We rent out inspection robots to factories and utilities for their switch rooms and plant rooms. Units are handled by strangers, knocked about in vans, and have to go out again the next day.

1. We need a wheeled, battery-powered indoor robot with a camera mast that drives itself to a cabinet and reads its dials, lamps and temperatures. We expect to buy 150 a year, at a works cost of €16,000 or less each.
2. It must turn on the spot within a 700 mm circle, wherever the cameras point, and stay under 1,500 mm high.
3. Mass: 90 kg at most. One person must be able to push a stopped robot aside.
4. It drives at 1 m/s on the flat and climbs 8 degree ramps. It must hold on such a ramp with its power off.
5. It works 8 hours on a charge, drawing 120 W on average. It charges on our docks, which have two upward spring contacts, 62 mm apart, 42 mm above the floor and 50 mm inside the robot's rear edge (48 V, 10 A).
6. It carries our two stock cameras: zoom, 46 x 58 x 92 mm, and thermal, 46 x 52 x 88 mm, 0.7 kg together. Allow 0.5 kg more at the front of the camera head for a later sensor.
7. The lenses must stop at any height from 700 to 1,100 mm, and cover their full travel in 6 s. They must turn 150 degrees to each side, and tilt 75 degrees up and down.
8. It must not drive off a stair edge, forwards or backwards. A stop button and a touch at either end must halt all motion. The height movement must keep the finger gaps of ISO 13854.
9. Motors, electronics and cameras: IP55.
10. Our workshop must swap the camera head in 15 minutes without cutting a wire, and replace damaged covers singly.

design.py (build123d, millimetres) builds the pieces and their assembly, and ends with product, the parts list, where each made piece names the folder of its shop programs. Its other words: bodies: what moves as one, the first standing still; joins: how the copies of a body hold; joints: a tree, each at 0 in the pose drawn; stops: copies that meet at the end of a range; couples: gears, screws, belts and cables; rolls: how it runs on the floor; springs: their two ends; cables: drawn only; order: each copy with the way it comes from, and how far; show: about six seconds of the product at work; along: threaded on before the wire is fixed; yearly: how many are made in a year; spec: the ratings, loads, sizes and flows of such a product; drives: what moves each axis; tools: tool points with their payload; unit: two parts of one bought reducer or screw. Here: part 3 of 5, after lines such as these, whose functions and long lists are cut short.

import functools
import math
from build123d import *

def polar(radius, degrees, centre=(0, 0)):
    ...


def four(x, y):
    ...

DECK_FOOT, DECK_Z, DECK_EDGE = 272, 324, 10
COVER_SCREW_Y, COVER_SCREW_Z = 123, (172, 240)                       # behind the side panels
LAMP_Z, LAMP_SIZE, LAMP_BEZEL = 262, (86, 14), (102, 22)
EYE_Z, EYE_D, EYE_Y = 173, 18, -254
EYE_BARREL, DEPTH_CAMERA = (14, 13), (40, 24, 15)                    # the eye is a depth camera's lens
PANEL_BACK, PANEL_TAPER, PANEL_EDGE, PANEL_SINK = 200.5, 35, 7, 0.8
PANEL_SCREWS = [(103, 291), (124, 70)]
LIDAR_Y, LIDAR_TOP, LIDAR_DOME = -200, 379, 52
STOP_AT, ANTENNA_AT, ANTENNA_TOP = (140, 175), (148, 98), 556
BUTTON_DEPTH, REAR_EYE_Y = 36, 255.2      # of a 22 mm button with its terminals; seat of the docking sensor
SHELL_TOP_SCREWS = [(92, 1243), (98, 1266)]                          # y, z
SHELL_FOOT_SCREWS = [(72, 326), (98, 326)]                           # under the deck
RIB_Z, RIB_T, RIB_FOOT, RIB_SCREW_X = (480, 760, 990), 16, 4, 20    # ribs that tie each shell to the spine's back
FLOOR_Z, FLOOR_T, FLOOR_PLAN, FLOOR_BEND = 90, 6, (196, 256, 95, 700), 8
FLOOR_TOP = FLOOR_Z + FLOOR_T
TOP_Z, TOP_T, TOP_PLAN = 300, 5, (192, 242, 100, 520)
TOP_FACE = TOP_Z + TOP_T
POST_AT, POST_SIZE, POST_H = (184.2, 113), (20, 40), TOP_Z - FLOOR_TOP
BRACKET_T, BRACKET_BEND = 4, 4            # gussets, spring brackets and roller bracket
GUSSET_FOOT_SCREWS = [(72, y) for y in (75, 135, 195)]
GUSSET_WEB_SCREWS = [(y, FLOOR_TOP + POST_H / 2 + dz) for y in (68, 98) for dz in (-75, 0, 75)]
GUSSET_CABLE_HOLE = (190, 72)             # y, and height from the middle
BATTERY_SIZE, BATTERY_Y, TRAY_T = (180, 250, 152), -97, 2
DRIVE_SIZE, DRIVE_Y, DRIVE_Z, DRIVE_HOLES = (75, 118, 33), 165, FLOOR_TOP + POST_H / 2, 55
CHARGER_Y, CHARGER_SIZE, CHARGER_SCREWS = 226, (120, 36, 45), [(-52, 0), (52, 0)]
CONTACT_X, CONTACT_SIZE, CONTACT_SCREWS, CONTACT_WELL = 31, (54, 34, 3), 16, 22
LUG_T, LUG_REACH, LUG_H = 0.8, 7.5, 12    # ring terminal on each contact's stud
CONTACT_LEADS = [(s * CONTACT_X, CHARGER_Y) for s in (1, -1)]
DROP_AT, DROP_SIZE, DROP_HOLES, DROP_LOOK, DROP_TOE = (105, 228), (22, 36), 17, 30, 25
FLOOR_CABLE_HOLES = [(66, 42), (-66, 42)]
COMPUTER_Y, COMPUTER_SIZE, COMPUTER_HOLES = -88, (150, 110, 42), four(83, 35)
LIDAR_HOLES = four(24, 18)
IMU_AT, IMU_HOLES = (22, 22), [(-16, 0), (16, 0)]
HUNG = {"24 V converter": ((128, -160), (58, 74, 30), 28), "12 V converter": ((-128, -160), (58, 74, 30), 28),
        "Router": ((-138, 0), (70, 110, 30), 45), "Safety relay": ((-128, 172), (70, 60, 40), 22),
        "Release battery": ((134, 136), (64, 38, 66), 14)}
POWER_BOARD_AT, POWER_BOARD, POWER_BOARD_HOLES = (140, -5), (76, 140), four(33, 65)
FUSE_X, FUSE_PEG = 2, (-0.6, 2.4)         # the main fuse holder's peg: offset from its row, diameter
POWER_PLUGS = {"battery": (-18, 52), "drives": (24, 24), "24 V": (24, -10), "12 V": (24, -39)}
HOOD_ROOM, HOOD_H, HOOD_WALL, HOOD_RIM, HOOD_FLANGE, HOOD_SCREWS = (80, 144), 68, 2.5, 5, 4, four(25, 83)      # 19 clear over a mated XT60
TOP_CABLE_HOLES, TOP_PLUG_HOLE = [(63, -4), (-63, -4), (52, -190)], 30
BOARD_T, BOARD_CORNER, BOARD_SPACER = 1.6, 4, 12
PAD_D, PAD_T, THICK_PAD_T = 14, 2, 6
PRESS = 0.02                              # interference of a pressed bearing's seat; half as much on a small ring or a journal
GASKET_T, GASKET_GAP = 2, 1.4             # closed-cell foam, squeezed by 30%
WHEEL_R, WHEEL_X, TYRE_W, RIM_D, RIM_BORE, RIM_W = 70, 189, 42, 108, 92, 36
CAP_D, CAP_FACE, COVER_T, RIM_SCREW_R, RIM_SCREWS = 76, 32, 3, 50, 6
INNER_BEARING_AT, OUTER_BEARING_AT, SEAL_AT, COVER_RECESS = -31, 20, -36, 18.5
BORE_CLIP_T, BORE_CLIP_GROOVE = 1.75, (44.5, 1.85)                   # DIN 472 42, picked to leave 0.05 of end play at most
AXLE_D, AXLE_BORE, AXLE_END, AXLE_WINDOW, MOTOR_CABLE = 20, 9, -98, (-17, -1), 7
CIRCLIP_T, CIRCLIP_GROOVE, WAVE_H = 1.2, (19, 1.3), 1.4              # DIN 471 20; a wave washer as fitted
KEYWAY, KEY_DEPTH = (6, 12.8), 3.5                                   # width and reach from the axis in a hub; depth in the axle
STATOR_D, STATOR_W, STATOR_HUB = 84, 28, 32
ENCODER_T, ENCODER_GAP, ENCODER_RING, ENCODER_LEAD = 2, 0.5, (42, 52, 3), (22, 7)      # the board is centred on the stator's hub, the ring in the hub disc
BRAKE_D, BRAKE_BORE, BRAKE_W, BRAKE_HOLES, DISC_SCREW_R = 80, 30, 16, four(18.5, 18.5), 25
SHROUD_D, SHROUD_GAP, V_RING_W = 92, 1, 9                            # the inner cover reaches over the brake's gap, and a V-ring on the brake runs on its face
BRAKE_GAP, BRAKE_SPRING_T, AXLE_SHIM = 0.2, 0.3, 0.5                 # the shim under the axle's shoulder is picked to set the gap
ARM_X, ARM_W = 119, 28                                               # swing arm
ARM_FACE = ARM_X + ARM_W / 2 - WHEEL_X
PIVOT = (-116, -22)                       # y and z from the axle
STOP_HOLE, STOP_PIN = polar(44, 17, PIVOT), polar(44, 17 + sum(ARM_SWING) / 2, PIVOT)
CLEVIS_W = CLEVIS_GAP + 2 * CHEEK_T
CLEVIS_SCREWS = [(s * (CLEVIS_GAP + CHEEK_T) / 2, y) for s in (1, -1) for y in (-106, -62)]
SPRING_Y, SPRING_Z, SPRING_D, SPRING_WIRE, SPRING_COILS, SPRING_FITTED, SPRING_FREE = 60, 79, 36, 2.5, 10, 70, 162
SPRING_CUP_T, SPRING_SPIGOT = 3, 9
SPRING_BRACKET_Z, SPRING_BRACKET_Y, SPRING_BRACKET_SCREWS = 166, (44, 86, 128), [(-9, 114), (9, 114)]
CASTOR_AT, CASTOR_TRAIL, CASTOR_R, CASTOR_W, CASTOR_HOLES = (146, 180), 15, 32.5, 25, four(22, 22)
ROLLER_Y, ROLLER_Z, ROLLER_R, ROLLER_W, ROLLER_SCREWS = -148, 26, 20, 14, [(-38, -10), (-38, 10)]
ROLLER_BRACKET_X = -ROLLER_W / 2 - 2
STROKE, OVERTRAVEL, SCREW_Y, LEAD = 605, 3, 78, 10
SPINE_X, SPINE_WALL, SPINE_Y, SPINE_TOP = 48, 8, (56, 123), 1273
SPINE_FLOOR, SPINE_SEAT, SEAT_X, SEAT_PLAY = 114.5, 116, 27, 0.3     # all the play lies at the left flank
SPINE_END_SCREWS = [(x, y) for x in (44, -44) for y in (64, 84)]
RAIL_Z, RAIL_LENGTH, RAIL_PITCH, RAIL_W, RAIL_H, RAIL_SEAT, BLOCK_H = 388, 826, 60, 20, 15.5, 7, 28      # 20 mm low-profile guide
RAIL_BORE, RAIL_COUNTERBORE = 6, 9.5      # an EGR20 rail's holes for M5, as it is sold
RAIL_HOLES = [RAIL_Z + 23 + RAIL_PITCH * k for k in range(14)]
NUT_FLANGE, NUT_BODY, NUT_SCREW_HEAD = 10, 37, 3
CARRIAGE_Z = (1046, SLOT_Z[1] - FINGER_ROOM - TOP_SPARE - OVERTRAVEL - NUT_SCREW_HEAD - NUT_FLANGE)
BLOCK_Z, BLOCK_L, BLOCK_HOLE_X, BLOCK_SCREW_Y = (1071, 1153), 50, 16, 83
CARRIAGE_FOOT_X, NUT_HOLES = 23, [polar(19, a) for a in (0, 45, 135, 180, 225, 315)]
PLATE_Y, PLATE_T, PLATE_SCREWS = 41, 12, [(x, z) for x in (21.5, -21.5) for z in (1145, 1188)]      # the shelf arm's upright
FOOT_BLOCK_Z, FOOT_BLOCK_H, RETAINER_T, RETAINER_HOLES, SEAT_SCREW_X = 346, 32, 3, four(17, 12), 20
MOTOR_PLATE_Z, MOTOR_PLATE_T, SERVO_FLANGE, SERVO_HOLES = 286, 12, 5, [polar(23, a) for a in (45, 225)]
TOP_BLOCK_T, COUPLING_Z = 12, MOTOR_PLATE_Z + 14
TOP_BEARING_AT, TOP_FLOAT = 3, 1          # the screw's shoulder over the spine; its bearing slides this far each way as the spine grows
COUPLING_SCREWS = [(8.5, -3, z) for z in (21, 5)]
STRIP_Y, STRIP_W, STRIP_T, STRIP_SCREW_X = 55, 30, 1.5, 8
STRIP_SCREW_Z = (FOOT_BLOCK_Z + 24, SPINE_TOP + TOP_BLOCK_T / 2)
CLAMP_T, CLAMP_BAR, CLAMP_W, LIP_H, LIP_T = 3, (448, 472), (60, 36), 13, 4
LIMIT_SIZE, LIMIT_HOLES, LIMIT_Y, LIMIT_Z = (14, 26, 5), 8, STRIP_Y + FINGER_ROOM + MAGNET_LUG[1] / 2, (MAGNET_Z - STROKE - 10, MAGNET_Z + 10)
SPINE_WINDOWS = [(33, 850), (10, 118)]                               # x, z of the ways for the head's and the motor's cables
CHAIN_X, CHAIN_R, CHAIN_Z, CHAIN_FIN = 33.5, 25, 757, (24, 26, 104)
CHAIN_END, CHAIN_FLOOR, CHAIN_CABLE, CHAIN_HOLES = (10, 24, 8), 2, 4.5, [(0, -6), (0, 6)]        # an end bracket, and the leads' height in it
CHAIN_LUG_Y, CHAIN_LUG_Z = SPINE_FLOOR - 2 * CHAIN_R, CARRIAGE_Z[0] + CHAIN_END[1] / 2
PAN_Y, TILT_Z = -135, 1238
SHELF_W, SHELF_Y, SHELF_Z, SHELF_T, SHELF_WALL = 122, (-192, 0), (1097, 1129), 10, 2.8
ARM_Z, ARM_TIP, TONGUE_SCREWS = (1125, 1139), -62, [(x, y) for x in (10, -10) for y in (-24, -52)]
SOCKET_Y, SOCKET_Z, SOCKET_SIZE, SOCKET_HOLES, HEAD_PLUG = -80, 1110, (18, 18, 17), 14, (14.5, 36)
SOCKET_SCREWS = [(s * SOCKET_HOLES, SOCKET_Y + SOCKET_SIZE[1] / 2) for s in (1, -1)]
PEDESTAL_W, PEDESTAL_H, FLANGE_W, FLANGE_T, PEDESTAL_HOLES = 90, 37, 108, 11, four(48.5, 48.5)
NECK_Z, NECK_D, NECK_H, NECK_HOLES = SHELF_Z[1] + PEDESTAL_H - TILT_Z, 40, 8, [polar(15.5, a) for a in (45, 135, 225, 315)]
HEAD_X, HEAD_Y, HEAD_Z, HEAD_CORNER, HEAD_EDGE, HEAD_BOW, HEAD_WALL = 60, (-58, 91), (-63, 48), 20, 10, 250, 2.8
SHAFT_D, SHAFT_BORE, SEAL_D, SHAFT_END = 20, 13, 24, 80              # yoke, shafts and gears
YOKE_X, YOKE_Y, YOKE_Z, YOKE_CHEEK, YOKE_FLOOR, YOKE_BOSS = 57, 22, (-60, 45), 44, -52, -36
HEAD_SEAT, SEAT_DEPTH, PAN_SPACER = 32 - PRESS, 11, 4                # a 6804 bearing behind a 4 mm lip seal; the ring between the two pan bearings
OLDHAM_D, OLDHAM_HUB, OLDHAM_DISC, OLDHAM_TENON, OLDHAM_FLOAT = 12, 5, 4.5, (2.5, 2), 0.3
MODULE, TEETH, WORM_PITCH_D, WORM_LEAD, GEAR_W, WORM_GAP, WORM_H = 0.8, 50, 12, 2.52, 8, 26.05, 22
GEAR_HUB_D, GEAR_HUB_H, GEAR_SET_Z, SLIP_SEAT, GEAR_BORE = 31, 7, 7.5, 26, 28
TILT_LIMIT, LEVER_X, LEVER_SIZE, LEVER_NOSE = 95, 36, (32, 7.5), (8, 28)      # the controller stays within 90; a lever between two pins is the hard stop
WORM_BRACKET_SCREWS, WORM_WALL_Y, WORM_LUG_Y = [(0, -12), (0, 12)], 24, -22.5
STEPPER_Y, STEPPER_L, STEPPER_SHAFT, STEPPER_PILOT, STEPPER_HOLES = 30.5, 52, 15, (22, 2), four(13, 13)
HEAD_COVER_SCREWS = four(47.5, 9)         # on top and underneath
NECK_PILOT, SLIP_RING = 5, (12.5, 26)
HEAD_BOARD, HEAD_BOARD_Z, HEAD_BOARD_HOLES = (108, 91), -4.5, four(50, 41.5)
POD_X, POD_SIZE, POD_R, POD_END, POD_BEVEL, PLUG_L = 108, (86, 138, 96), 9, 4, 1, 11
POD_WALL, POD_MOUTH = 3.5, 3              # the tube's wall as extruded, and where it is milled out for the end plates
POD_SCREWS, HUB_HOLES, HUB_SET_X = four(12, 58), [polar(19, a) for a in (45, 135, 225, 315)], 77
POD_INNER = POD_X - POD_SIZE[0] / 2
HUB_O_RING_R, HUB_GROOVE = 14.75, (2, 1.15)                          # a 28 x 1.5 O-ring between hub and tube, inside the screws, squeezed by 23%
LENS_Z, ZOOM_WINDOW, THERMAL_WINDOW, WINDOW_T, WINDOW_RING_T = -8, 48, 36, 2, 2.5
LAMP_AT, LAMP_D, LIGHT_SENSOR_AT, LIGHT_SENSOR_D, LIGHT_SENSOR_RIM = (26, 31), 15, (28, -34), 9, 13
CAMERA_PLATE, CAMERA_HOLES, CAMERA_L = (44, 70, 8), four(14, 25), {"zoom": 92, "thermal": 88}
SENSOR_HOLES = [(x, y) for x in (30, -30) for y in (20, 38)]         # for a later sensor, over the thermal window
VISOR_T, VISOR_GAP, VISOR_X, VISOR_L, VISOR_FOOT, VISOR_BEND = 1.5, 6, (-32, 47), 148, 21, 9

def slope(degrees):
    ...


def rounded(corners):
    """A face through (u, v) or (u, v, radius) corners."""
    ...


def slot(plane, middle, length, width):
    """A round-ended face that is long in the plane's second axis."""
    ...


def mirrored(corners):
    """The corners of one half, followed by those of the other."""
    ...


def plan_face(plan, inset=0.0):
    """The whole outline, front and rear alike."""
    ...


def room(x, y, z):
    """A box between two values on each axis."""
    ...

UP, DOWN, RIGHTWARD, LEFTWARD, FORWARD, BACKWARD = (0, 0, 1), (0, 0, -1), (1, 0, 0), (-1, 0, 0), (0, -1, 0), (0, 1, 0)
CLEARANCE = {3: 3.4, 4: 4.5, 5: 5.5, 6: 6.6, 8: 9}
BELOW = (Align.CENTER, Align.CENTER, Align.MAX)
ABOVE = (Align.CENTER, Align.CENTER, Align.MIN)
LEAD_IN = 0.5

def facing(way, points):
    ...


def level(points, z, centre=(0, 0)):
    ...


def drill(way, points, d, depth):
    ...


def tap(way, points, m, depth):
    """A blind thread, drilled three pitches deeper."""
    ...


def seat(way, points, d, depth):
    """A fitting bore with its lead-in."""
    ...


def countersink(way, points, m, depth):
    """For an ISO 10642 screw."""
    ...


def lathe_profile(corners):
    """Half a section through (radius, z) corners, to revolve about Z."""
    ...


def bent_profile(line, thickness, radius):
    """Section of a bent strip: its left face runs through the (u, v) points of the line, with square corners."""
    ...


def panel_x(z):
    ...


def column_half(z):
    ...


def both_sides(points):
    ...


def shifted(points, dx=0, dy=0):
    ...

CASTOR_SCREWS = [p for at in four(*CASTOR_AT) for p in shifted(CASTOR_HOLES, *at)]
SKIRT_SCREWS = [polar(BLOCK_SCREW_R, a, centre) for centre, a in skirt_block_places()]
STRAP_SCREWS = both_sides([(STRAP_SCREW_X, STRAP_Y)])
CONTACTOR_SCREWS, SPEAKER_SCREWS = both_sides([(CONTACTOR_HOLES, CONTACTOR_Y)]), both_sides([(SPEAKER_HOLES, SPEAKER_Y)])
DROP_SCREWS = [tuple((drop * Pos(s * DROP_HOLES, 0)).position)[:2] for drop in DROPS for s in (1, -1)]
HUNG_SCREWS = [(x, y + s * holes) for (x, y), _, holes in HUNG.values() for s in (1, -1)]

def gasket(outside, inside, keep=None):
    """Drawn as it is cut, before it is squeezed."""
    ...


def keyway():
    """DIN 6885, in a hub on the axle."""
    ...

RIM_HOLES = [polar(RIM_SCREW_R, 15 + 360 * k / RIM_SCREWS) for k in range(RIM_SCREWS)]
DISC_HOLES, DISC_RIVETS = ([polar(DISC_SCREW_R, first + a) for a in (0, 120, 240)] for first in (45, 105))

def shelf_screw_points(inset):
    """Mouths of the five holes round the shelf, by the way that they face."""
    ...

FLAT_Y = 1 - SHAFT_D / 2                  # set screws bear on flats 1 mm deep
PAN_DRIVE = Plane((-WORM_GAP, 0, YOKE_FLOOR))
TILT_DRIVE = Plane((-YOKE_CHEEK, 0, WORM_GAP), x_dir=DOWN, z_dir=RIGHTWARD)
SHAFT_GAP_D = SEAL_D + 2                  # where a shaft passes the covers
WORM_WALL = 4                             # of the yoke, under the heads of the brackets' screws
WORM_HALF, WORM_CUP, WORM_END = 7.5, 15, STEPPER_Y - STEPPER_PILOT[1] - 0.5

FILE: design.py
def head_form(inset):
    half, (front, back), corner = HEAD_X - inset, HEAD_Y, HEAD_CORNER - inset
    nose = plan_face((HEAD_X, -front, HEAD_CORNER, HEAD_BOW), inset)
    with BuildPart() as form:
        with BuildSketch(Plane.XY.offset(HEAD_Z[0] + inset)):
            add(nose)
            add(rounded(mirrored([(half, 0), (half, back - inset, corner)])))
        extrude(amount=HEAD_Z[1] - HEAD_Z[0] - 2 * inset)
        fillet(form.edges().group_by(Axis.Z)[0] + form.edges().group_by(Axis.Z)[-1], HEAD_EDGE - inset)
    return form.part


def head_cover(way):
    """Half of the head's housing; the halves meet on a gasket in the plane of the two axes, and come off with the pods in place."""
    with BuildPart() as cover:
        add(head_form(0))
        add(head_form(HEAD_WALL), mode=Mode.SUBTRACT)
        split(bisect_by=Plane((0, way * GASKET_GAP / 2, 0), z_dir=(0, way, 0)))
        drill(DOWN, [(0, 0, HEAD_Z[0])], SHAFT_GAP_D, 4)
        for s, z in zip((-1, 1), HEAD_Z):
            drill((s, 0, 0), [(s * HEAD_X, 0, 0)], SHAFT_GAP_D, 4)
            countersink((0, 0, s), level([p for p in HEAD_COVER_SCREWS if p[1] * way > 0], z), 3, 4)
    return cover.part


def make_head_front():
    return head_cover(-1)


def make_head_rear():
    return head_cover(1)

def seam_gasket(x, z):
    """The stretch of the head's seam between two shafts"""
    section = lambda inset: rounded(mirrored([(HEAD_X - inset, HEAD_Z[0] + inset, HEAD_EDGE - inset), (HEAD_X - inset, HEAD_Z[1] - inset, HEAD_EDGE - inset)]))
    return gasket(section(0), section(HEAD_WALL), rounded([(x[0], z[0]), (x[1], z[0]), (x[1], z[1]), (x[0], z[1])]))


def make_top_gasket():
    return seam_gasket((-HEAD_X - 1, HEAD_X + 1), (SHAFT_GAP_D / 2, HEAD_Z[1] + 1))


def make_corner_gasket():
    return seam_gasket((SHAFT_GAP_D / 2, HEAD_X + 1), (HEAD_Z[0] - 1, -SHAFT_GAP_D / 2))


# ================================================================ pods: drawn about their own middle
POD_W, POD_L, POD_H = POD_SIZE
END_Y = POD_L / 2 - POD_END               # under an end plate's flange


def pod_section(inset):
    return mirrored([(POD_W / 2 - inset, inset - POD_H / 2, POD_R - inset), (POD_W / 2 - inset, POD_H / 2 - inset, POD_R - inset)])


def pod_mouths():
    """Floors of the two milled mouths."""
    return [Plane.XZ.offset(s * (PLUG_L + 0.5 - END_Y)) * rounded(pod_section(POD_MOUTH)) for s in (1, -1)]


def make_pod_tube():
    """Extruded; its hub is on the -X side, and it serves either way round."""
    with BuildPart() as tube:
        with BuildSketch(Plane.XZ):
            add(rounded(pod_section(0)))
            add(rounded(pod_section(POD_WALL)), mode=Mode.SUBTRACT)
        extrude(amount=END_Y - GASKET_GAP, both=True)
        for floor, way in zip(pod_mouths(), (BACKWARD, FORWARD)):
            extrude(floor, amount=PLUG_L, dir=way, mode=Mode.SUBTRACT)
        drill(LEFTWARD, [(-POD_W / 2, 0, 0)], SEAL_D + 0.25, POD_WALL)
        countersink(LEFTWARD, [(-POD_W / 2, y, z) for y, z in HUB_HOLES], 3, POD_WALL)
        drill(UP, level(POD_SCREWS, POD_H / 2), CLEARANCE[3], POD_WALL)
        countersink(DOWN, level(POD_SCREWS + CAMERA_HOLES, -POD_H / 2), 3, POD_WALL)
    return tube.part


def pod_end():
    """An end plate, seen from outside, with the plug that goes into the tube; z = 0 is the flange's underside."""
    inset = POD_MOUTH + 0.15
    with BuildPart() as end:
        extrude(rounded(pod_section(0)), amount=POD_END)
        extrude(rounded(pod_section(inset)), amount=-PLUG_L)
        chamfer(end.edges().group_by(Axis.Z)[-1], POD_BEVEL)
        chamfer(end.edges().group_by(Axis.Z)[0], LEAD_IN)
        for s in (1, -1):
            tap((0, s, 0), [(x, s * (POD_H / 2 - inset), y - END_Y) for x, y in POD_SCREWS if y > 0], 3, 6.5)
    return end.part


def make_pod_gasket():
    return gasket(rounded(pod_section(0)), rounded(pod_section(POD_MOUTH)))


def pod_face(window, sunk, others=()):
    with BuildPart() as face:
        add(pod_end())
        drill(UP, [(0, LENS_Z, POD_END)], window - 4, POD_END + PLUG_L)
        seat(UP, [(0, LENS_Z, POD_END)], window + 0.2, sunk + WINDOW_T)
        for at, d in others:
            drill(UP, level([at], POD_END), d + 0.25, POD_END + PLUG_L)
    return face.part


def make_zoom_face():
    return pod_face(ZOOM_WINDOW, LEAD_IN, [*((at, LAMP_D) for at in both_sides([LAMP_AT])), (LIGHT_SENSOR_AT, LIGHT_SENSOR_D)])


def make_thermal_face():
    """Its four blind threads take a later sensor"""
    with BuildPart() as face:
        add(pod_face(THERMAL_WINDOW, WINDOW_RING_T))
        tap(UP, level(SENSOR_HOLES, POD_END), 4, 8)
    return face.part


def make_window_ring():
    """The bright ring that is bonded in over the germanium window."""
    r = THERMAL_WINDOW / 2 + 0.05
    with BuildPart() as part:
        revolve(lathe_profile([(r - 2, 0), (r, 0), (r, WINDOW_RING_T), (r - 1, WINDOW_RING_T), (r - 2, WINDOW_RING_T - 1)]))
    return part.part


def make_pod_back():
    with BuildPart() as back:
        add(pod_end())
        with BuildSketch():
            RectangleRounded(POD_W - 16, POD_H - 26, 9)
        extrude(amount=-PLUG_L, mode=Mode.SUBTRACT)
    return back.part


def hub_groove():
    """The pod hub's groove for its O-ring: inner and outer radius, floor and mouth."""
    (width, deep), flange = HUB_GROOVE, POD_INNER + POD_WALL
    return HUB_O_RING_R - width / 2, HUB_O_RING_R + width / 2, flange + deep, flange


def make_pod_hub():
    """Clamps a pod to the tilt shaft, seals it with an O-ring, and bears on the tilt bearing's inner ring; z is the distance from the pan axis"""
    nose, flange, end, bore = YOKE_X - 4, POD_INNER + POD_WALL, SHAFT_END + 1, SHAFT_D / 2
    with BuildPart() as hub:
        revolve(lathe_profile([(bore + 0.3, nose), (SEAL_D / 2 - 0.5, nose), (SEAL_D / 2, nose + 0.5), (SEAL_D / 2, flange), (24, flange), (24, flange + 5),
                               (15, flange + 5), (15, end - 0.5), (14.5, end), (bore, end), (bore, nose + 0.3)]))
        with BuildSketch(Plane.XY.offset(flange)):
            Circle(hub_groove()[1])
            Circle(hub_groove()[0], mode=Mode.SUBTRACT)
        extrude(amount=HUB_GROOVE[1], mode=Mode.SUBTRACT)
        drill(UP, level(HUB_HOLES, flange + 5), 3, 5)
        drill(FORWARD, [(0, -15, HUB_SET_X)], 4, 7)
    return hub.part


def make_camera_plate():
    """Lifts a camera to the window and leads its heat to the tube"""
    with BuildPart() as plate:
        with BuildSketch():
            RectangleRounded(*CAMERA_PLATE[:2], 4)
        extrude(amount=CAMERA_PLATE[2])
        drill(UP, level(CAMERA_HOLES, CAMERA_PLATE[2]), CLEARANCE[3], CAMERA_PLATE[2])
    return plate.part


def make_visor():
    """Orange sun shield over the top and the outer shoulder of a pod."""
    top = POD_H / 2 + VISOR_GAP + VISOR_T
    with BuildPart() as visor:
        extrude(Plane.XZ * bent_profile([(VISOR_X[0], top), (VISOR_X[1], top), (VISOR_X[1], VISOR_FOOT)], VISOR_T, VISOR_BEND), amount=VISOR_L / 2, both=True)
        fillet(visor.edges().filter_by(Axis.X).group_by(Axis.Z)[0], 8)
        fillet(visor.edges().filter_by(Axis.Z).group_by(Axis.X)[0], 5)
        drill(UP, level(POD_SCREWS, top), CLEARANCE[3], VISOR_T)
    return visor.part


# ================================================================ circuit boards
def bare_board(size, holes):
    with BuildPart() as board:
        with BuildSketch():
            RectangleRounded(*size, BOARD_CORNER)
            with Locations(*holes):
                Circle(1.6, mode=Mode.SUBTRACT)
        extrude(amount=BOARD_T)
    return board.part


def make_power_board():
    with BuildPart() as board:
        add(bare_board(POWER_BOARD, POWER_BOARD_HOLES))
        drill(UP, [(FUSE_X, POWER_PLUGS["drives"][1] + FUSE_PEG[0], BOARD_T)], FUSE_PEG[1], BOARD_T)
    return board.part


def make_head_board():
    return bare_board(HEAD_BOARD, HEAD_BOARD_HOLES)


# ================================================================ standard parts
BEARINGS = {"6004": (20, 27, 42, 12), "6903": (17, 21.2, 30, 7), "6804": (20, 23.8, 32, 7), "6000": (10, 15.1, 26, 8), "685": (5, 6.9, 11, 5),
            "6702": (15, 17.2, 21, 4), "7001": (12, 17.2, 28, 8)}    # bore, inner ring, outside, width


@functools.cache
def ring(bore, outside, length):
    with BuildPart() as part:
        Cylinder(outside / 2, length, align=ABOVE)
        Hole(bore / 2)
    return part.part


def inner_ring(name):
    bore, middle, _, width = BEARINGS[name]
    return ring(bore, middle, width)


def outer_ring(name):
    _, middle, outside, width = BEARINGS[name]
    return ring(middle + 0.2, outside, width)


def screw_size(name):
    d, length = name.split()[1].lstrip("M").split("x")
    return float(d), float(length)


@functools.cache
def make_screw(name):
    kind, (d, length) = name.split()[0], screw_size(name)
    r, cap = d / 2, {3: 2.75, 4: 3.5, 5: 4.25, 6: 5, 8: 6.5}.get(d)
    dome = 0.95 * d if d < 6 else 0.875 * d
    head = {"ISO4762": cap and [(r, 0), (cap, 0), (cap, 0.9 * d), (0.9 * cap, d), (0, d)],
            "ISO7380": [(r, 0), (dome, 0), (dome, 0.08 * d), (0.8 * dome, 0.32 * d), (0.4 * d, 0.55 * d), (0, 0.55 * d)],
            "ISO10642": [(r, -0.62 * d), (1.12 * d, 0), (0, 0)],
            "ISO4026": [(r, 0), (0, 0)],
            "TAPPING": [(r, 0), (dome, 0), (dome, 0.48 * d), (0.63 * d, 0.83 * d), (0, 0.83 * d)]}[kind]
    tip = (0.1 * d, 0.8 * d) if kind == "TAPPING" else (0.4 * d, 0.1 * d)
    with BuildPart() as screw:
        revolve(lathe_profile([(0, -length), (tip[0], -length), (r, tip[1] - length), *head]))
        with BuildSketch(Plane.XY.offset(head[-1][1])):
            RegularPolygon(d * {"ISO4762": 0.4, "ISO4026": 0.25}.get(kind, 0.31), 6, major_radius=False)
        extrude(amount=-0.4 * d, mode=Mode.SUBTRACT)
    return screw.part


@functools.cache
def make_nut(d, across_flats, high):
    with BuildPart() as nut:
        with BuildSketch():
            RegularPolygon(across_flats / 2, 6, major_radius=False)
            Circle(d / 2, mode=Mode.SUBTRACT)
        extrude(amount=high)
    return nut.part


def make_clip(groove, outside, thick):
    with BuildPart() as clip:
        add(ring(groove, outside, thick))
        add(room((0, outside), (-0.42 * groove, 0.42 * groove), (0, thick)), mode=Mode.SUBTRACT)
    return clip.part


def make_circlip(bore=CIRCLIP_GROOVE[0], outside=24.5):
    """DIN 471, without its lugs"""
    with BuildPart() as clip:
        add(ring(bore, outside, CIRCLIP_T))
        add(room((-outside, 0), (-1, 1), (0, CIRCLIP_T)), mode=Mode.SUBTRACT)
    return clip.part


def make_bore_clip():
    """DIN 472 42, without its lugs"""
    with BuildPart() as clip:
        add(ring(36.3, BORE_CLIP_GROOVE[0], BORE_CLIP_T))
        add(room((-24, 0), (-3, 3), (0, BORE_CLIP_T)), mode=Mode.SUBTRACT)
    return clip.part


def make_v_ring():
    """VA-80, stretched over the brake; its bore and its lip are drawn a little into the faces that they press on."""
    r, bore = BRAKE_D / 2, BRAKE_D / 2 - 0.8
    return turned((bore, 0), (r + 4.5, 0), (r + 5.9, 5.5), (r + 1.2, 5.5), (r + 5.6, V_RING_W - 0.5), (r + 5, V_RING_W + 0.2), (r, 6.8), (bore, 6.8))


def make_wave_washer(bore, outside):
    """Three waves; free, it stands about half as high again, and it is drawn a little into the face that it stands on."""
    thick, bite = 0.3, 0.2
    height = lambda a: (WAVE_H + bite - thick) * math.sin(math.radians(1.5 * a)) ** 2 - bite
    waves = [Edge.make_spline([(*polar(d / 2, a), height(a)) for a in range(0, 360, 15)], periodic=True) for d in (bore, outside)]
    with BuildPart() as washer:
        extrude(Face.make_surface_from_curves(*waves), amount=thick, dir=UP)
    return washer.part


@functools.cache
def turned(*corners):
    with BuildPart() as part:
        revolve(lathe_profile(corners))
    return part.part


def make_dowel(d, length):
    return turned((0, 0), (0.4 * d, 0), (d / 2, 0.1 * d), (d / 2, length - 0.1 * d), (0.4 * d, length), (0, length))


def make_cable_bush(hole, cable=None):
    """Pushed into its hole from above, up to its flange; one that seals fits its cable, and is squeezed harder."""
    r, bore, squeeze = hole / 2, (cable or hole - 2.6) / 2, 0.6 if cable else 0.2
    return turned((bore, -7), (r - 0.3, -7), (r + squeeze, -6), (r + squeeze, 0), (r + 2, 0), (r + 2, 1.5), (bore, 1.5))


def make_chain_end():
    """An end bracket of the drag chain; it lies on z = 0, and the cable is tied into it along Y."""
    width, length, high = CHAIN_END
    with BuildPart() as end:
        Box(*CHAIN_END, align=ABOVE)
        add(room((1.3 - width / 2, width / 2 - 1.3), (-length, length), (CHAIN_FLOOR, high)), mode=Mode.SUBTRACT)
        countersink(UP, level(CHAIN_HOLES, CHAIN_FLOOR), 3, CHAIN_FLOOR)
    return end.part


def make_contact_lug():
    """A ring terminal whose barrel is bent upright."""
    with BuildPart() as lug:
        with BuildSketch():
            Circle(4)
            Rectangle(4, LUG_REACH, align=(Align.CENTER, Align.MIN))
            Circle(2.15, mode=Mode.SUBTRACT)
        extrude(amount=LUG_T)
        with Locations((0, LUG_REACH)):
            Cylinder(2.5, LUG_H, align=ABOVE)
    return lug.part


def make_key(length):
    with BuildPart() as key:
        with BuildSketch(Plane.YZ.offset(AXLE_D / 2 - KEY_DEPTH)):
            SlotOverall(length - 0.1, 5.98, rotation=90)
        extrude(amount=6)
    return key.part


# ================================================================ bought units, to catalogue sizes
def case(size, holes=(), m=4, radius=4, fins=0):
    """A housing that stands on z = 0, with tapped holes in its base."""
    with BuildPart() as unit:
        with BuildSketch():
            RectangleRounded(*size[:2], radius)
        extrude(amount=size[2])
        if fins:
            with Locations((0, 0, size[2])), GridLocations(size[0] / (fins + 1), 0, fins, 1):
                Box(size[0] / (2 * fins + 2), size[1] - 24, 6, align=BELOW, mode=Mode.SUBTRACT)
        if holes:
            drill(DOWN, level(holes, 0), m, 8)
    return unit.part


def make_hung_unit(name):
    _, size, holes = HUNG[name]
    return case(size, [(0, holes), (0, -holes)], fins=5 * ("converter" in name))


def make_computer():
    """On its mounting lugs."""
    with BuildPart() as computer:
        add(case(COMPUTER_SIZE, fins=14))
        with BuildSketch():
            RectangleRounded(*(2 * v + 12 for v in map(abs, COMPUTER_HOLES[0])), 4)
        extrude(amount=3)
        drill(UP, level(COMPUTER_HOLES, 3), CLEARANCE[4], 3)
    return computer.part


def make_servo_drive():
    """Its two screws pass through the heat sink's lugs; plug-in terminals stand on both ends and on its front."""
    _, length, high = DRIVE_SIZE
    with BuildPart() as drive:
        add(case(DRIVE_SIZE, radius=2))
        with Locations(*level(four(21.5, length / 2), 17)):
            Box(26, 12, 22)
        with Locations((0, -32, high), (0, 32, high)):
            Box(62, 24, 10)
        add([room((-7, 7), sorted((s * (DRIVE_HOLES - 5), s * 60)), (3, 40)) for s in (1, -1)], mode=Mode.SUBTRACT)
        drill(UP, [(0, s * DRIVE_HOLES, 3) for s in (1, -1)], CLEARANCE[4], 3)
    return drive.part


def on_lugs(d, high, holes):
    """A round unit on a flange with two lugs."""
    with BuildPart() as unit:
        with BuildSketch():
            SlotOverall(2 * holes + 12, 14)
        extrude(amount=3)
        Cylinder(d / 2, high, align=ABOVE)
        drill(UP, level(both_sides([(holes, 0)]), 3), CLEARANCE[4], 3)
    return unit.part


def make_drop_sensor():
    """Drawn upside down; its window faces +Y."""
    with BuildPart() as sensor:
        add(on_lugs(*DROP_SIZE, DROP_HOLES))
        split(bisect_by=Plane((0, 6, DROP_SIZE[1] - 4), z_dir=(0, 1, slope(DROP_LOOK))), keep=Keep.BOTTOM)
    return sensor.part


def make_depth_camera():
    """Its lens fills the eye in the nose, where z = 0. It sees 70 x 60 degrees: the floor from 300 ahead of the nose, and wider than the robot from 320."""
    d, length = EYE_BARREL
    with BuildPart() as camera:
        with Locations((0, 0, 1)):
            Cylinder(d / 2, length, align=BELOW)
        with BuildSketch(Plane.XY.offset(1 - length)):
            RectangleRounded(*DEPTH_CAMERA[:2], 3)
        extrude(amount=-DEPTH_CAMERA[2])
    return camera.part


def make_lidar():
    """Only its dark dome shows."""
    r, high = LIDAR_DOME / 2, LIDAR_TOP - TOP_FACE
    with BuildPart() as lidar:
        add(case((60, 60, 19), LIDAR_HOLES, 3))
        revolve(lathe_profile([(0, 19), (r, 19), (r, high, r - 0.1), (0, high)]))
    return lidar.part


def make_antenna():
    """White rod on a flexible neck and an N-type bulkhead; z = 0 is the deck."""
    top = ANTENNA_TOP - DECK_Z
    return turned((0, -14), (8, -14), (8, 0), (10.5, 0), (10.5, 6), (8, 16), (7, 44), (10, 52), (10, top, 3), (0, top))


def make_antenna_plug():
    """N-type, screwed onto the last 6 of the bulkhead; z = 0 is the bulkhead's end."""
    return turned((0, -26), (6.5, -26), (6.5, -12), (10.25, -10), (10.25, 6), (8, 6), (8, 0), (0, 0))


def make_stop_button():
    """The dark knob on the rear deck."""
    return turned((0, -BUTTON_DEPTH), (11, -BUTTON_DEPTH), (11, 0), (14, 0), (14, 4), (12.5, 5), (12.5, 13, 2), (0, 13))


def make_flush_button():
    return turned((0, -BUTTON_DEPTH), (11, -BUTTON_DEPTH), (11, 0), (12.5, 0), (12.5, 1), (11, 2), (0, 2))


def make_castor_plate():
    with BuildPart() as plate:
        with BuildSketch():
            RectangleRounded(58, 58, 6)
        extrude(amount=-3)
        Cylinder(21, 9, align=BELOW)
        drill(UP, level(CASTOR_HOLES, 0), CLEARANCE[6], 3)
    return plate.part


def make_castor_fork():
    """Drawn under its plate, with the wheel toward +Y."""
    axle, gap = CASTOR_R - FLOOR_Z, CASTOR_W / 2 + 0.3
    with BuildPart() as fork:
        extrude(Plane.YZ * rounded([(-18, -12), (18, -12), (CASTOR_TRAIL + 10, axle - 9, 9), (CASTOR_TRAIL - 8, axle - 9, 6)]), amount=gap + 2.5, both=True)
        add(room((-gap, gap), (-40, 40), (-80, -15)), mode=Mode.SUBTRACT)
        with Locations((0, 0, -9.05)):
            Cylinder(22, 4, align=BELOW)
        with Locations(Plane((0, CASTOR_TRAIL, axle), z_dir=RIGHTWARD)):
            Hole(4)
    return fork.part


def make_castor_axle():
    """Its bright heads show on both sides of the fork."""
    side = CASTOR_W / 2 + 2.8
    head = [(4, side), (8, side), (8, side + 1), (6.5, side + 2), (0, side + 2)]
    return turned(*((r, -z) for r, z in reversed(head)), *head)


def plain_wheel(radius, width, edge):
    half = width / 2
    return turned((4.05, -half), (radius, -half, edge), (radius, half, edge), (4.05, half))


def make_tyre():
    half = TYRE_W / 2
    return turned((RIM_D / 2, -half), (WHEEL_R, -half, 11), (WHEEL_R, half, 11), (RIM_D / 2, half))


def make_stator():
    """Wound stack of 27 slots on a keyed carrier. The cable's slot is open toward the arm, and the encoder's lead passes the web."""
    half, hub, foot = STATOR_W / 2, STATOR_HUB / 2, INNER_BEARING_AT + 12
    with BuildPart() as stator:
        revolve(lathe_profile([(AXLE_D / 2, foot), (13, foot), (hub, foot + 3), (hub, 8), (28, 8), (28, -half - 3.5, 2), (39, -half - 3.5, 2), (39, -half),
                               (STATOR_D / 2, -half), (STATOR_D / 2, half), (39, half), (39, half + 3.5, 2), (28, half + 3.5, 2), (28, half), (hub, half),
                               (hub, half + ENCODER_T), (hub - 1.5, half + ENCODER_T), (hub - 1.5, half), (AXLE_D / 2, half)]))
        with PolarLocations(STATOR_D / 2, 27):
            Box(5, 2, STATOR_W, mode=Mode.SUBTRACT)
        add([keyway(), room((0, hub + 1), (-4, 4), (foot, AXLE_WINDOW[1] + 2))], mode=Mode.SUBTRACT)
        drill(UP, [(*ENCODER_LEAD, half)], 5, half - 8)
    return stator.part


def make_wheel_brake():
    with BuildPart() as brake:
        Cylinder(BRAKE_D / 2, BRAKE_W, align=ABOVE)
        seat(UP, [(0, 0, BRAKE_W)], BRAKE_BORE, BRAKE_W)
        drill(DOWN, level(BRAKE_HOLES, 0), 4, 9)
    return brake.part


BRAKE_DISC_T = SEAL_AT - BRAKE_SPRING_T - BRAKE_GAP - BRAKE_W - ARM_FACE


def make_brake_disc():
    """The armature hangs on its diaphragm by three rivets, and its holes clear the diaphragm's screws: it is free to cross the gap."""
    with BuildPart() as disc:
        add(ring(BRAKE_BORE, BRAKE_D - 2, BRAKE_DISC_T))
        drill(DOWN, level(DISC_HOLES, 0), 7, BRAKE_DISC_T)
        with Locations(*level(DISC_RIVETS, BRAKE_DISC_T)):
            Cylinder(1.5, BRAKE_SPRING_T, align=ABOVE)
        with Locations(*level(DISC_RIVETS, BRAKE_DISC_T + BRAKE_SPRING_T)):
            Cylinder(2.25, 1, align=ABOVE)
    return disc.part


def make_brake_diaphragm():
    """A flat spring, screwed to the wheel between its rivets."""
    with BuildPart() as diaphragm:
        add(ring(2 * DISC_SCREW_R - 8, 2 * DISC_SCREW_R + 7, BRAKE_SPRING_T))
        drill(DOWN, level(DISC_HOLES, 0), CLEARANCE[3], BRAKE_SPRING_T)
        drill(DOWN, level(DISC_RIVETS, 0), 3, BRAKE_SPRING_T)
    return diaphragm.part


def make_rail():
    """Drawn standing, from its foot; its base is y = 0."""
    with BuildPart() as rail:
        extrude(rounded(mirrored([(RAIL_W / 2, 0), (RAIL_W / 2, -4), (8, -6), (8, -9), (RAIL_W / 2, -11), (RAIL_W / 2, -RAIL_H)])), amount=RAIL_LENGTH)
        points = [(0, -RAIL_H, z - RAIL_Z) for z in RAIL_HOLES]
        drill(FORWARD, points, RAIL_BORE, RAIL_H)
        drill(FORWARD, points, RAIL_COUNTERBORE, RAIL_H - RAIL_SEAT)
    return rail.part


def make_guide_block():
    with BuildPart() as block:
        outline = mirrored([(21, -BLOCK_H), (21, -6), (8.1, -6), (8.1, -8.95), (RAIL_W / 2 + 0.05, -10.9), (RAIL_W / 2 + 0.05, -RAIL_H - 0.05)])
        extrude(rounded(outline), amount=BLOCK_L / 2, both=True)
        drill(FORWARD, [(s * BLOCK_HOLE_X, -BLOCK_H, 0) for s in (1, -1)], 5, 7)
    return block.part


def make_ball_screw():
    """1610, with its ends as sold: 12 and M12 x 1 below, 10 above; z = 0 is the foot block's underside."""
    top, journal = SPINE_TOP - FOOT_BLOCK_Z, 5 + PRESS / 4
    shoulder = top + TOP_BEARING_AT       # bevelled to the thread's root, so that it bears on the inner ring only
    return turned((0, -32), (5, -32), (5, -15), (6, -15), (6, 16), (8, 16), (8, shoulder - 1.5), (6.5, shoulder), (journal, shoulder),
                  (journal, top + TOP_BLOCK_T), (0, top + TOP_BLOCK_T))


def make_ball_nut():
    """DIN 69051 form B, flange up."""
    with BuildPart() as nut:
        with BuildSketch():
            Circle(24)
            Rectangle(48, 40, mode=Mode.INTERSECT)
        extrude(amount=NUT_FLANGE)
        Cylinder(14, NUT_BODY, align=BELOW)
        Hole(8.05)
        drill(UP, level(NUT_HOLES, NUT_FLANGE), CLEARANCE[5], NUT_FLANGE)
    return nut.part


def make_coupling():
    """Each of its two hubs is slit, and drawn shut by a screw."""
    with BuildPart() as coupling:
        add(turned((4, 0), (12.5, 0), (12.5, 26), (5, 26), (5, 13), (4, 13)))
        add(room((0, 13), (-0.5, 0.5), (0, 26)), mode=Mode.SUBTRACT)
        drill(FORWARD, COUPLING_SCREWS, 3, 15)
        drill(FORWARD, COUPLING_SCREWS, CLEARANCE[3], 3)
        drill(BACKWARD, COUPLING_SCREWS, 5.8, 10)
    return coupling.part


def make_lift_servo():
    """Two corners are cut away under its flange, for the screws."""
    with BuildPart() as servo:
        with BuildSketch():
            RectangleRounded(40, 40, 2)
        extrude(amount=-135)
        Cylinder(14.99, 2.5, align=ABOVE)
        drill(UP, [(0, 0, 2.5)], 8.1, 22.5)
        drill(UP, level(SERVO_HOLES, 0), CLEARANCE[4], SERVO_FLANGE)
        drill(UP, level(SERVO_HOLES, -SERVO_FLANGE), 10, 135)
    return servo.part


def make_stepper():
    """Its face is z = 0 and its body lies toward +Z."""
    with BuildPart() as stepper:
        with BuildSketch():
            Rectangle(35, 35)
            Circle(22.5, mode=Mode.INTERSECT)
        extrude(amount=STEPPER_L)
        Cylinder(STEPPER_PILOT[0] / 2 - 0.02, STEPPER_PILOT[1], align=BELOW)
        drill(DOWN, [(0, 0, -STEPPER_PILOT[1])], 5.1, 17)
        drill(DOWN, level(STEPPER_HOLES, 0), 3, 5)
    return stepper.part


def make_stepper_shaft():
    with BuildPart() as shaft:
        with Locations((0, 0, -STEPPER_SHAFT)):
            Cylinder(2.5, STEPPER_SHAFT + 14, align=ABOVE)
        add(room((-3, -2), (-3, 3), (-STEPPER_SHAFT, -3)), mode=Mode.SUBTRACT)
    return shaft.part


def oldham_hub(bore):
    """Stands on z = 0, with its tenon along Y."""
    width, high = OLDHAM_TENON
    with BuildPart() as hub:
        Cylinder(OLDHAM_D / 2, OLDHAM_HUB, align=ABOVE)
        with BuildSketch(Plane.XY.offset(OLDHAM_HUB)):
            Circle(OLDHAM_D / 2)
            Rectangle(width, OLDHAM_D, mode=Mode.INTERSECT)
        extrude(amount=high - 0.1)
        Hole(bore / 2)
    return hub.part


def make_motor_hub():
    """Its set screw bears on the flat of the stepper's shaft."""
    with BuildPart() as hub:
        add(oldham_hub(5))
        drill(RIGHTWARD, [(OLDHAM_D / 2, 0, OLDHAM_HUB / 2)], 3, OLDHAM_D / 2)
    return hub.part


def make_coupling_disc():
    """Its two slots cross, and the stepper's shaft passes its hole with room to float."""
    width, deep = OLDHAM_TENON
    with BuildPart() as disc:
        add(ring(6, OLDHAM_D, OLDHAM_DISC))
        Box(OLDHAM_D, width, deep, align=ABOVE, mode=Mode.SUBTRACT)
        with Locations((0, 0, OLDHAM_DISC)):
            Box(width, OLDHAM_D, deep, align=BELOW, mode=Mode.SUBTRACT)
    return disc.part


def make_slip_ring():
    """A capsule whose flange is bonded under the neck; its rotor is turned by the head's leads."""
    r, length = SLIP_RING[0] / 2, SLIP_RING[1]
    return turned((0, -1.5), (9.75, -1.5), (9.75, 0), (r, 0), (r, length), (3.05, length), (3.05, 8), (0, 8))


def make_head_socket():
    """IEC 61076-2-101, M12 A-coded, in a block with two lugs; its mouth is z = 0."""
    (width, length, high), seat_y = SOCKET_SIZE, SHELF_Z[1] - SHELF_T - SOCKET_Z
    with BuildPart() as socket:
        add(room((-width / 2, width / 2), (seat_y - high, seat_y), (-length, 0)))
        extrude(slot(Plane((0, seat_y, -length / 2), x_dir=UP, z_dir=FORWARD), (0, 0), 2 * SOCKET_HOLES + 8, 8), amount=3)
        drill(UP, [(0, 0, 0)], 12, 9)
        drill(BACKWARD, [(s * SOCKET_HOLES, seat_y, -length / 2) for s in (1, -1)], CLEARANCE[3], 3)
    return socket.part


def make_head_plug():
    """Screwed into the socket by its coupling nut."""
    r, length = HEAD_PLUG[0] / 2, HEAD_PLUG[1]
    return turned((0, -8), (5.4, -8), (6, -7.4), (6, 0), (r, 0), (r, length - 10), (4, length), (0, length))


def make_limit_switch():
    with BuildPart() as switch:
        add(case(LIMIT_SIZE, radius=1))
        countersink(UP, [(0, s * LIMIT_HOLES, LIMIT_SIZE[2]) for s in (1, -1)], 3, LIMIT_SIZE[2])
    return switch.part


CAMERA_FOOT, CAMERA_FRONT = POD_WALL + CAMERA_PLATE[2] - POD_H / 2, PLUG_L + 1 - END_Y


def make_camera(high, length, lens):
    """A camera core that stands on z = 0, with its lens in the bore of the pod's face."""
    with BuildPart() as camera:
        add(room((-23, 23), (CAMERA_FRONT, CAMERA_FRONT + length), (0, high)))
        with Locations(Plane((0, CAMERA_FRONT, LENS_Z - CAMERA_FOOT), z_dir=FORWARD)):
            Cylinder(lens / 2, PLUG_L, align=ABOVE)
        drill(DOWN, level(CAMERA_HOLES, 0), 3, 7)
    return camera.part


def make_front_lamp():
    """The orange bar in the nose."""
    with BuildPart() as lamp:
        with BuildSketch():
            SlotOverall(*LAMP_SIZE)
        extrude(amount=11)
        fillet(lamp.edges().group_by(Axis.Z)[-1], 2)
    return lamp.part


# ================================================================ where things go
SIDES, SIDE_NAMES = (1, -1), ("left", "right")
HALF_TURNS = (Rot(0, 0, 0), Rot(0, 0, 180))
WHEELS = [Plane((s * WHEEL_X, 0, WHEEL_R), x_dir=BACKWARD, z_dir=(s, 0, 0)).location for s in SIDES]
ARMS = [Plane.YZ.offset(s * ARM_X).location * Pos(0, WHEEL_R) for s in SIDES]
PIVOTS = [Plane((s * (ARM_X + CLEVIS_W / 2), PIVOT[0], WHEEL_R + PIVOT[1]), x_dir=UP, z_dir=(s, 0, 0)).location for s in SIDES]
STOP_PINS = [Plane((s * (ARM_X - CLEVIS_W / 2), STOP_PIN[0], WHEEL_R + STOP_PIN[1]), x_dir=UP, z_dir=(-s, 0, 0)).location for s in SIDES]
CASTORS = [Pos(x, y, FLOOR_Z) * Rot(0, 0, 180 * (y > 0)) for x, y in four(*CASTOR_AT)]
CASTOR_AXLES = [(x, y - math.copysign(CASTOR_TRAIL, y), CASTOR_R) for x, y in four(*CASTOR_AT)]
ROLLER_PIN = Plane((ROLLER_BRACKET_X, ROLLER_Y, ROLLER_Z), x_dir=UP, z_dir=RIGHTWARD).location
DRIVES = [Plane((s * (SPINE_X + BRACKET_T), DRIVE_Y, DRIVE_Z), x_dir=(0, s, 0), z_dir=(s, 0, 0)).location for s in SIDES]
DRIVES.append(Plane((0, SPINE_Y[1], DRIVE_Z), x_dir=LEFTWARD, z_dir=BACKWARD).location)
LIMITS = [Plane((-SPINE_X, LIMIT_Y, z), x_dir=BACKWARD, z_dir=LEFTWARD).location for z in LIMIT_Z]
POWER_BOARD_PLACE = Plane((*POWER_BOARD_AT, TOP_Z - BOARD_SPACER), x_dir=RIGHTWARD, z_dir=DOWN).location
HOOD = POWER_BOARD_PLACE * Pos(0, 0, -BOARD_SPACER)
CHAIN_ENDS = [Plane((CHAIN_X, y, z), x_dir=RIGHTWARD, z_dir=FORWARD).location for y, z in ((SPINE_FLOOR, CHAIN_Z), (CHAIN_LUG_Y, CHAIN_LUG_Z))]
SPRING_CUPS = [Pos(s * ARM_X, SPRING_Y, SPRING_Z) * Rot(180, 0, 0) for s in SIDES]
CONTACTS = [Pos(*at, FLOOR_Z - CHARGER_SIZE[2]) for at in CONTACT_LEADS]
EYES = [turn * Plane.XZ.offset(y).location * Pos(0, EYE_Z) for turn, y in zip(HALF_TURNS, (-EYE_Y, REAR_EYE_Y))]
RIB_SIDES = (Rot(0, 0, 0), Rot(0, 180, 0))
SHELF, HEAD = Pos(0, PAN_Y, SHELF_Z[1]), Pos(0, PAN_Y, TILT_Z)
HEAD_SOCKET = Plane.XZ.offset(-SOCKET_Y).location * Pos(0, SOCKET_Z)

WORM_DRIVES = [HEAD * drive.location for drive in (PAN_DRIVE, TILT_DRIVE)]
WORMS = [drive * Plane((0, 0, WORM_H), x_dir=RIGHTWARD, z_dir=BACKWARD).location for drive in WORM_DRIVES]
WORM_WHEELS = [drive * Pos(WORM_GAP, 0, WORM_H) for drive in WORM_DRIVES]
TILT_ENDS = [HEAD * Plane((0, 0, 0), x_dir=(0, 0, -s), z_dir=(s, 0, 0)).location for s in SIDES]
SHAFT_FACES = [HEAD * Plane((0, 0, YOKE_Z[0]), z_dir=DOWN).location, *(end * Pos(0, 0, YOKE_X) for end in TILT_ENDS)]
STOP_LEVER = TILT_ENDS[0] * Pos(0, 0, LEVER_X)
SEAMS = [HEAD * Plane.XZ.offset(GASKET_GAP / 2 - GASKET_T).location, HEAD * HALF_TURNS[1] * Plane.XZ.offset(-GASKET_GAP / 2).location]
SLIP_RING_PLACE = HEAD * Pos(0, 0, NECK_Z - NECK_PILOT)
HEAD_BEARINGS = [*(HEAD * Pos(0, 0, YOKE_Z[0] + SEAT_DEPTH + dz) for dz in (-7, PAN_SPACER)), *(end * Pos(0, 0, YOKE_X - SEAT_DEPTH) for end in TILT_ENDS)]
HEAD_BOARD_PLACE = HEAD * Plane.XZ.offset(YOKE_Y + BOARD_SPACER).location * Pos(0, HEAD_BOARD_Z)
PODS = [HEAD * Pos(s * POD_X, 0) for s in SIDES]
TUBES = [pod * turn for pod, turn in zip(PODS, HALF_TURNS)]
FACES = [pod * Plane.XZ.offset(END_Y).location for pod in PODS]
BACKS = [pod * HALF_TURNS[1] * Plane.XZ.offset(END_Y).location for pod in PODS]
COVER_FACE = (198.5, 198.7)               # x of the squeezed washers on the front and the rear cover's ends


def spot(frame, point=(0, 0, 0)):
    return [round(v, 2) for v in (frame * Pos(*point)).position]


def on_lift(z):
    return Pos(0, SCREW_Y, z)


def each(frames, way, points):
    """Places for screws, given once in a frame and repeated in all."""
    return [frame * place for frame in frames for place in facing(way, points)]


def outward(x, points):
    """Places on both sides of the robot for (y, z) points, facing out."""
    return [place for s in SIDES for place in facing((s, 0, 0), [(s * (x(z) if callable(x) else x), y, z) for y, z in points])]


def fore_and_aft(points):
    return [(s * y, z) for s in (-1, 1) for y, z in points]


COVER_POINTS = fore_and_aft([(COVER_SCREW_Y, z) for z in COVER_SCREW_Z])
UPPER_POINTS, LOWER_POINTS = fore_and_aft(PANEL_SCREWS[:1]), fore_and_aft(PANEL_SCREWS[1:])
COVER_SEATS = [p for s in SIDES for p in facing((s, 0, 0), [(s * COVER_FACE[y > 0], y, z) for y, z in COVER_POINTS])]
CABLE_BUSHES = [*facing(DOWN, level(FLOOR_CABLE_HOLES, FLOOR_Z)), *facing(UP, level(TOP_CABLE_HOLES, TOP_FACE)),
                *(p for s in SIDES for p in facing((-s, 0, 0), [(s * SPINE_X, GUSSET_CABLE_HOLE[0], DRIVE_Z + t * GUSSET_CABLE_HOLE[1]) for t in SIDES]))]
SMALL_CABLE_BUSHES = facing(BACKWARD, [(x, SPINE_Y[1], z) for x, z in SPINE_WINDOWS]) + facing(UP, level(CONTACT_LEADS, FLOOR_TOP))

# Every screw: its size and its places. All have a locking patch (DIN 267-28), and the nuts on axles and ball screw get threadlocker.
# Those through the walls of head and pods are set in sealant; those of the covers are only drawn snug on their rubber pads.
SCREWS = {
    "Castor screw": ("ISO7380 M6x10", facing(DOWN, level(CASTOR_SCREWS, FLOOR_Z - 3))),
    "Roller bracket screw": ("ISO4762 M5x10", facing(DOWN, level(ROLLER_SCREWS, FLOOR_Z - BRACKET_T, (0, ROLLER_Y)))),
    "Clevis screw": ("ISO4762 M6x16", facing(UP, level(both_sides(shifted(CLEVIS_SCREWS, ARM_X)), FLOOR_TOP))),
    "Charging block screw": ("ISO4762 M5x20", facing(UP, level(CHARGER_SCREWS, FLOOR_TOP, (0, CHARGER_Y)))),
    "Contact screw": ("ISO10642 M4x12", each(CONTACTS, DOWN, level(both_sides([(CONTACT_SCREWS, 0)]), -CONTACT_SIZE[2]))),
    "Contact stud": ("ISO10642 M4x12", each(CONTACTS, DOWN, [(0, 0, -CONTACT_SIZE[2])])),
    "Drop sensor screw": ("ISO7380 M4x8", facing(DOWN, level(DROP_SCREWS, FLOOR_Z - 3))),
    "Speaker screw": ("ISO7380 M4x8", facing(DOWN, level(SPEAKER_SCREWS, FLOOR_Z - 3))),
    "Contactor screw": ("ISO4762 M4x8", facing(UP, level(CONTACTOR_SCREWS, FLOOR_TOP + 3))),
    "Disc screw": ("ISO7380 M3x10", each(WHEELS, UP, level(RIM_HOLES, RIM_W / 2 + COVER_T))),
    "Inner cover screw": ("ISO7380 M3x10", each(WHEELS, DOWN, level(RIM_HOLES, -RIM_W / 2 - COVER_T))),
    "Brake disc screw": ("ISO7380 M3x6", each(WHEELS, DOWN, level(DISC_HOLES, SEAL_AT - BRAKE_SPRING_T))),
    "Brake screw": ("ISO4762 M4x35", each(WHEELS, DOWN, level(BRAKE_HOLES, ARM_FACE - ARM_W))),
    "Spring cup screw": ("ISO4762 M6x20", each(SPRING_CUPS, DOWN, [(0, 0, -SPRING_SPIGOT)])),
    "Spring bracket screw": ("ISO4762 M6x10", facing(UP, level(both_sides(shifted(SPRING_BRACKET_SCREWS, ARM_X)), FLOOR_TOP + BRACKET_T))),
    "Rail screw": ("ISO4762 M5x14", facing(FORWARD, [(0, SPINE_SEAT - RAIL_SEAT, z) for z in RAIL_HOLES])),
    "Carriage screw": ("ISO7380 M5x10", facing(FORWARD, [(s * BLOCK_HOLE_X, BLOCK_SCREW_Y, z) for s in SIDES for z in BLOCK_Z])),
    "Ball nut screw": ("ISO7380 M5x20", facing(UP, level(NUT_HOLES, CARRIAGE_Z[1] + NUT_FLANGE, (0, SCREW_Y)))),
    "Retainer screw": ("ISO4762 M4x10", facing(DOWN, level(RETAINER_HOLES, FOOT_BLOCK_Z - RETAINER_T, (0, SCREW_Y)))),
    "Foot block screw": ("ISO4762 M5x16", facing(BACKWARD, [(s * SEAT_SCREW_X, SPINE_Y[1], FOOT_BLOCK_Z + FOOT_BLOCK_H - 8) for s in SIDES])),
    "Motor plate screw": ("ISO4762 M5x16", facing(BACKWARD, [(s * SEAT_SCREW_X, SPINE_Y[1], MOTOR_PLATE_Z + MOTOR_PLATE_T / 2) for s in SIDES])),
    "Servo screw": ("ISO4762 M4x12", facing(DOWN, level(SERVO_HOLES, MOTOR_PLATE_Z - SERVO_FLANGE, (0, SCREW_Y)))),
    "Coupling screw": ("ISO4762 M3x10", each([on_lift(COUPLING_Z)], FORWARD, COUPLING_SCREWS)),
    "Top block screw": ("ISO4762 M4x20", facing(UP, level(SPINE_END_SCREWS, SPINE_TOP + TOP_BLOCK_T))),
    "Limit switch screw": ("ISO10642 M3x12", each(LIMITS, UP, [(0, s * LIMIT_HOLES, LIMIT_SIZE[2]) for s in SIDES])),
    "Chain screw": ("ISO10642 M3x8", each(CHAIN_ENDS, UP, level(CHAIN_HOLES, CHAIN_FLOOR))),
    "Strip screw": ("ISO7380 M3x6", facing(FORWARD, [(s * STRIP_SCREW_X, STRIP_Y, STRIP_SCREW_Z[1]) for s in SIDES])),
    "Clamp screw": ("ISO10642 M3x10", facing(FORWARD, [(s * STRIP_SCREW_X, STRIP_Y - CLAMP_T, STRIP_SCREW_Z[0]) for s in SIDES])),
    "Gusset web screw": ("ISO4762 M5x12", outward(SPINE_X + BRACKET_T, GUSSET_WEB_SCREWS)),
    "Gusset foot screw": ("ISO4762 M4x10", facing(DOWN, level(both_sides(GUSSET_FOOT_SCREWS), FLOOR_Z))),
    "Gusset top screw": ("ISO7380 M4x10", facing(UP, level(both_sides(GUSSET_FOOT_SCREWS), TOP_FACE))),
    "Drive screw": ("ISO4762 M4x8", each(DRIVES, UP, [(0, s * DRIVE_HOLES, 3) for s in SIDES])),
    "Strap screw": ("ISO4762 M5x10", facing(UP, level(STRAP_SCREWS, FLOOR_TOP + 2 * TRAY_T))),
    "Post foot screw": ("ISO4762 M8x20", facing(DOWN, level(four(*POST_AT), FLOOR_Z))),
    "Post top screw": ("ISO7380 M8x20", facing(UP, level(four(*POST_AT), TOP_FACE))),
    "Unit screw": ("ISO7380 M4x12", facing(UP, level(HUNG_SCREWS, TOP_FACE))),
    "Computer screw": ("ISO7380 M4x8", facing(UP, level(COMPUTER_HOLES, TOP_FACE + 3, (0, COMPUTER_Y)))),
    "Sensor screw": ("ISO7380 M3x10", facing(DOWN, level(shifted(LIDAR_HOLES, 0, LIDAR_Y) + shifted(IMU_HOLES, *IMU_AT), TOP_Z))),
    "Power board screw": ("ISO4762 M3x18", each([POWER_BOARD_PLACE], UP, level(POWER_BOARD_HOLES, BOARD_T))),
    "Hood screw": ("ISO7380 M4x10", each([HOOD], UP, level(HOOD_SCREWS, GASKET_GAP + HOOD_FLANGE))),
    "Shell top screw": ("ISO10642 M3x16", outward(column_half, SHELL_TOP_SCREWS)),
    "Shell foot screw": ("ISO7380 M4x30", outward(lambda z: column_half(z) + PAD_T, SHELL_FOOT_SCREWS)),
    "Rib screw": ("ISO4762 M4x10", facing(BACKWARD, [(s * RIB_SCREW_X, SPINE_Y[1] + RIB_FOOT, z) for s in SIDES for z in RIB_Z])),
    "Cover screw": ("ISO7380 M4x16", each(COVER_SEATS, UP, [(0, 0, PAD_T)])),
    "Skirt screw": ("TAPPING 3.9x19", facing(DOWN, level(SKIRT_SCREWS, FLOOR_Z))),
    "Upper panel screw": ("ISO7380 M4x25", outward(lambda z: panel_x(z) - PANEL_SINK, UPPER_POINTS)),
    "Lower panel screw": ("ISO7380 M4x10", outward(lambda z: panel_x(z) - PANEL_SINK, LOWER_POINTS)),
    "Shelf arm screw": ("ISO7380 M5x25", facing(FORWARD, [(x, PLATE_Y, z) for x, z in PLATE_SCREWS])),
    "Socket screw": ("ISO4762 M3x8", facing(DOWN, level(SOCKET_SCREWS, SHELF_Z[1] - SHELF_T - 3))),
    "Shelf screw": ("ISO4762 M5x20", facing(DOWN, level(TONGUE_SCREWS, SHELF_Z[1] - SHELF_T))),
    "Pedestal screw": ("ISO4762 M5x20", each([SHELF], DOWN, level(PEDESTAL_HOLES, -SHELF_T))),
    "Shelf cover screw": ("ISO10642 M3x10", [p for way, points in shelf_screw_points(0).items() for p in each([SHELF], way, points)]),
    "Neck screw": ("ISO4762 M4x12", each([HEAD], DOWN, level(NECK_HOLES, NECK_Z - 6))),
    "Wheel set screw": ("ISO4026 M4x6", each(WORM_WHEELS, FORWARD, [(0, FLAT_Y - 6, GEAR_SET_Z)])),
    "Lever set screw": ("ISO4026 M4x6", each([STOP_LEVER], FORWARD, [(0, FLAT_Y - 6, LEVER_SIZE[1] / 2)])),
    "Worm set screw": ("ISO4026 M3x4", each(WORMS, LEFTWARD, [(-OLDHAM_D / 2, 0, WORM_END - OLDHAM_HUB / 2)])),
    "Stepper screw": ("ISO7380 M3x10", each(WORMS, DOWN, level(STEPPER_HOLES, WORM_WALL_Y))),
    "Worm bracket screw": ("ISO4762 M4x12", each(WORM_DRIVES, DOWN, level(WORM_BRACKET_SCREWS, -WORM_WALL))),
    "Head board screw": ("ISO4762 M3x20", each([HEAD_BOARD_PLACE], UP, level(HEAD_BOARD_HOLES, BOARD_T))),
    "Head cover screw": ("ISO10642 M3x10", [p for way, z in zip((DOWN, UP), HEAD_Z) for p in each([HEAD], way, level(HEAD_COVER_SCREWS, z))]),
    "Hub screw": ("ISO10642 M3x8", each(TILT_ENDS, DOWN, level(HUB_HOLES, POD_INNER))),
    "Hub set screw": ("ISO4026 M4x6", each(TILT_ENDS, FORWARD, [(0, FLAT_Y - 6, HUB_SET_X)])),
    "Camera screw": ("ISO10642 M3x16", each(PODS, DOWN, level(CAMERA_HOLES, -POD_H / 2))),
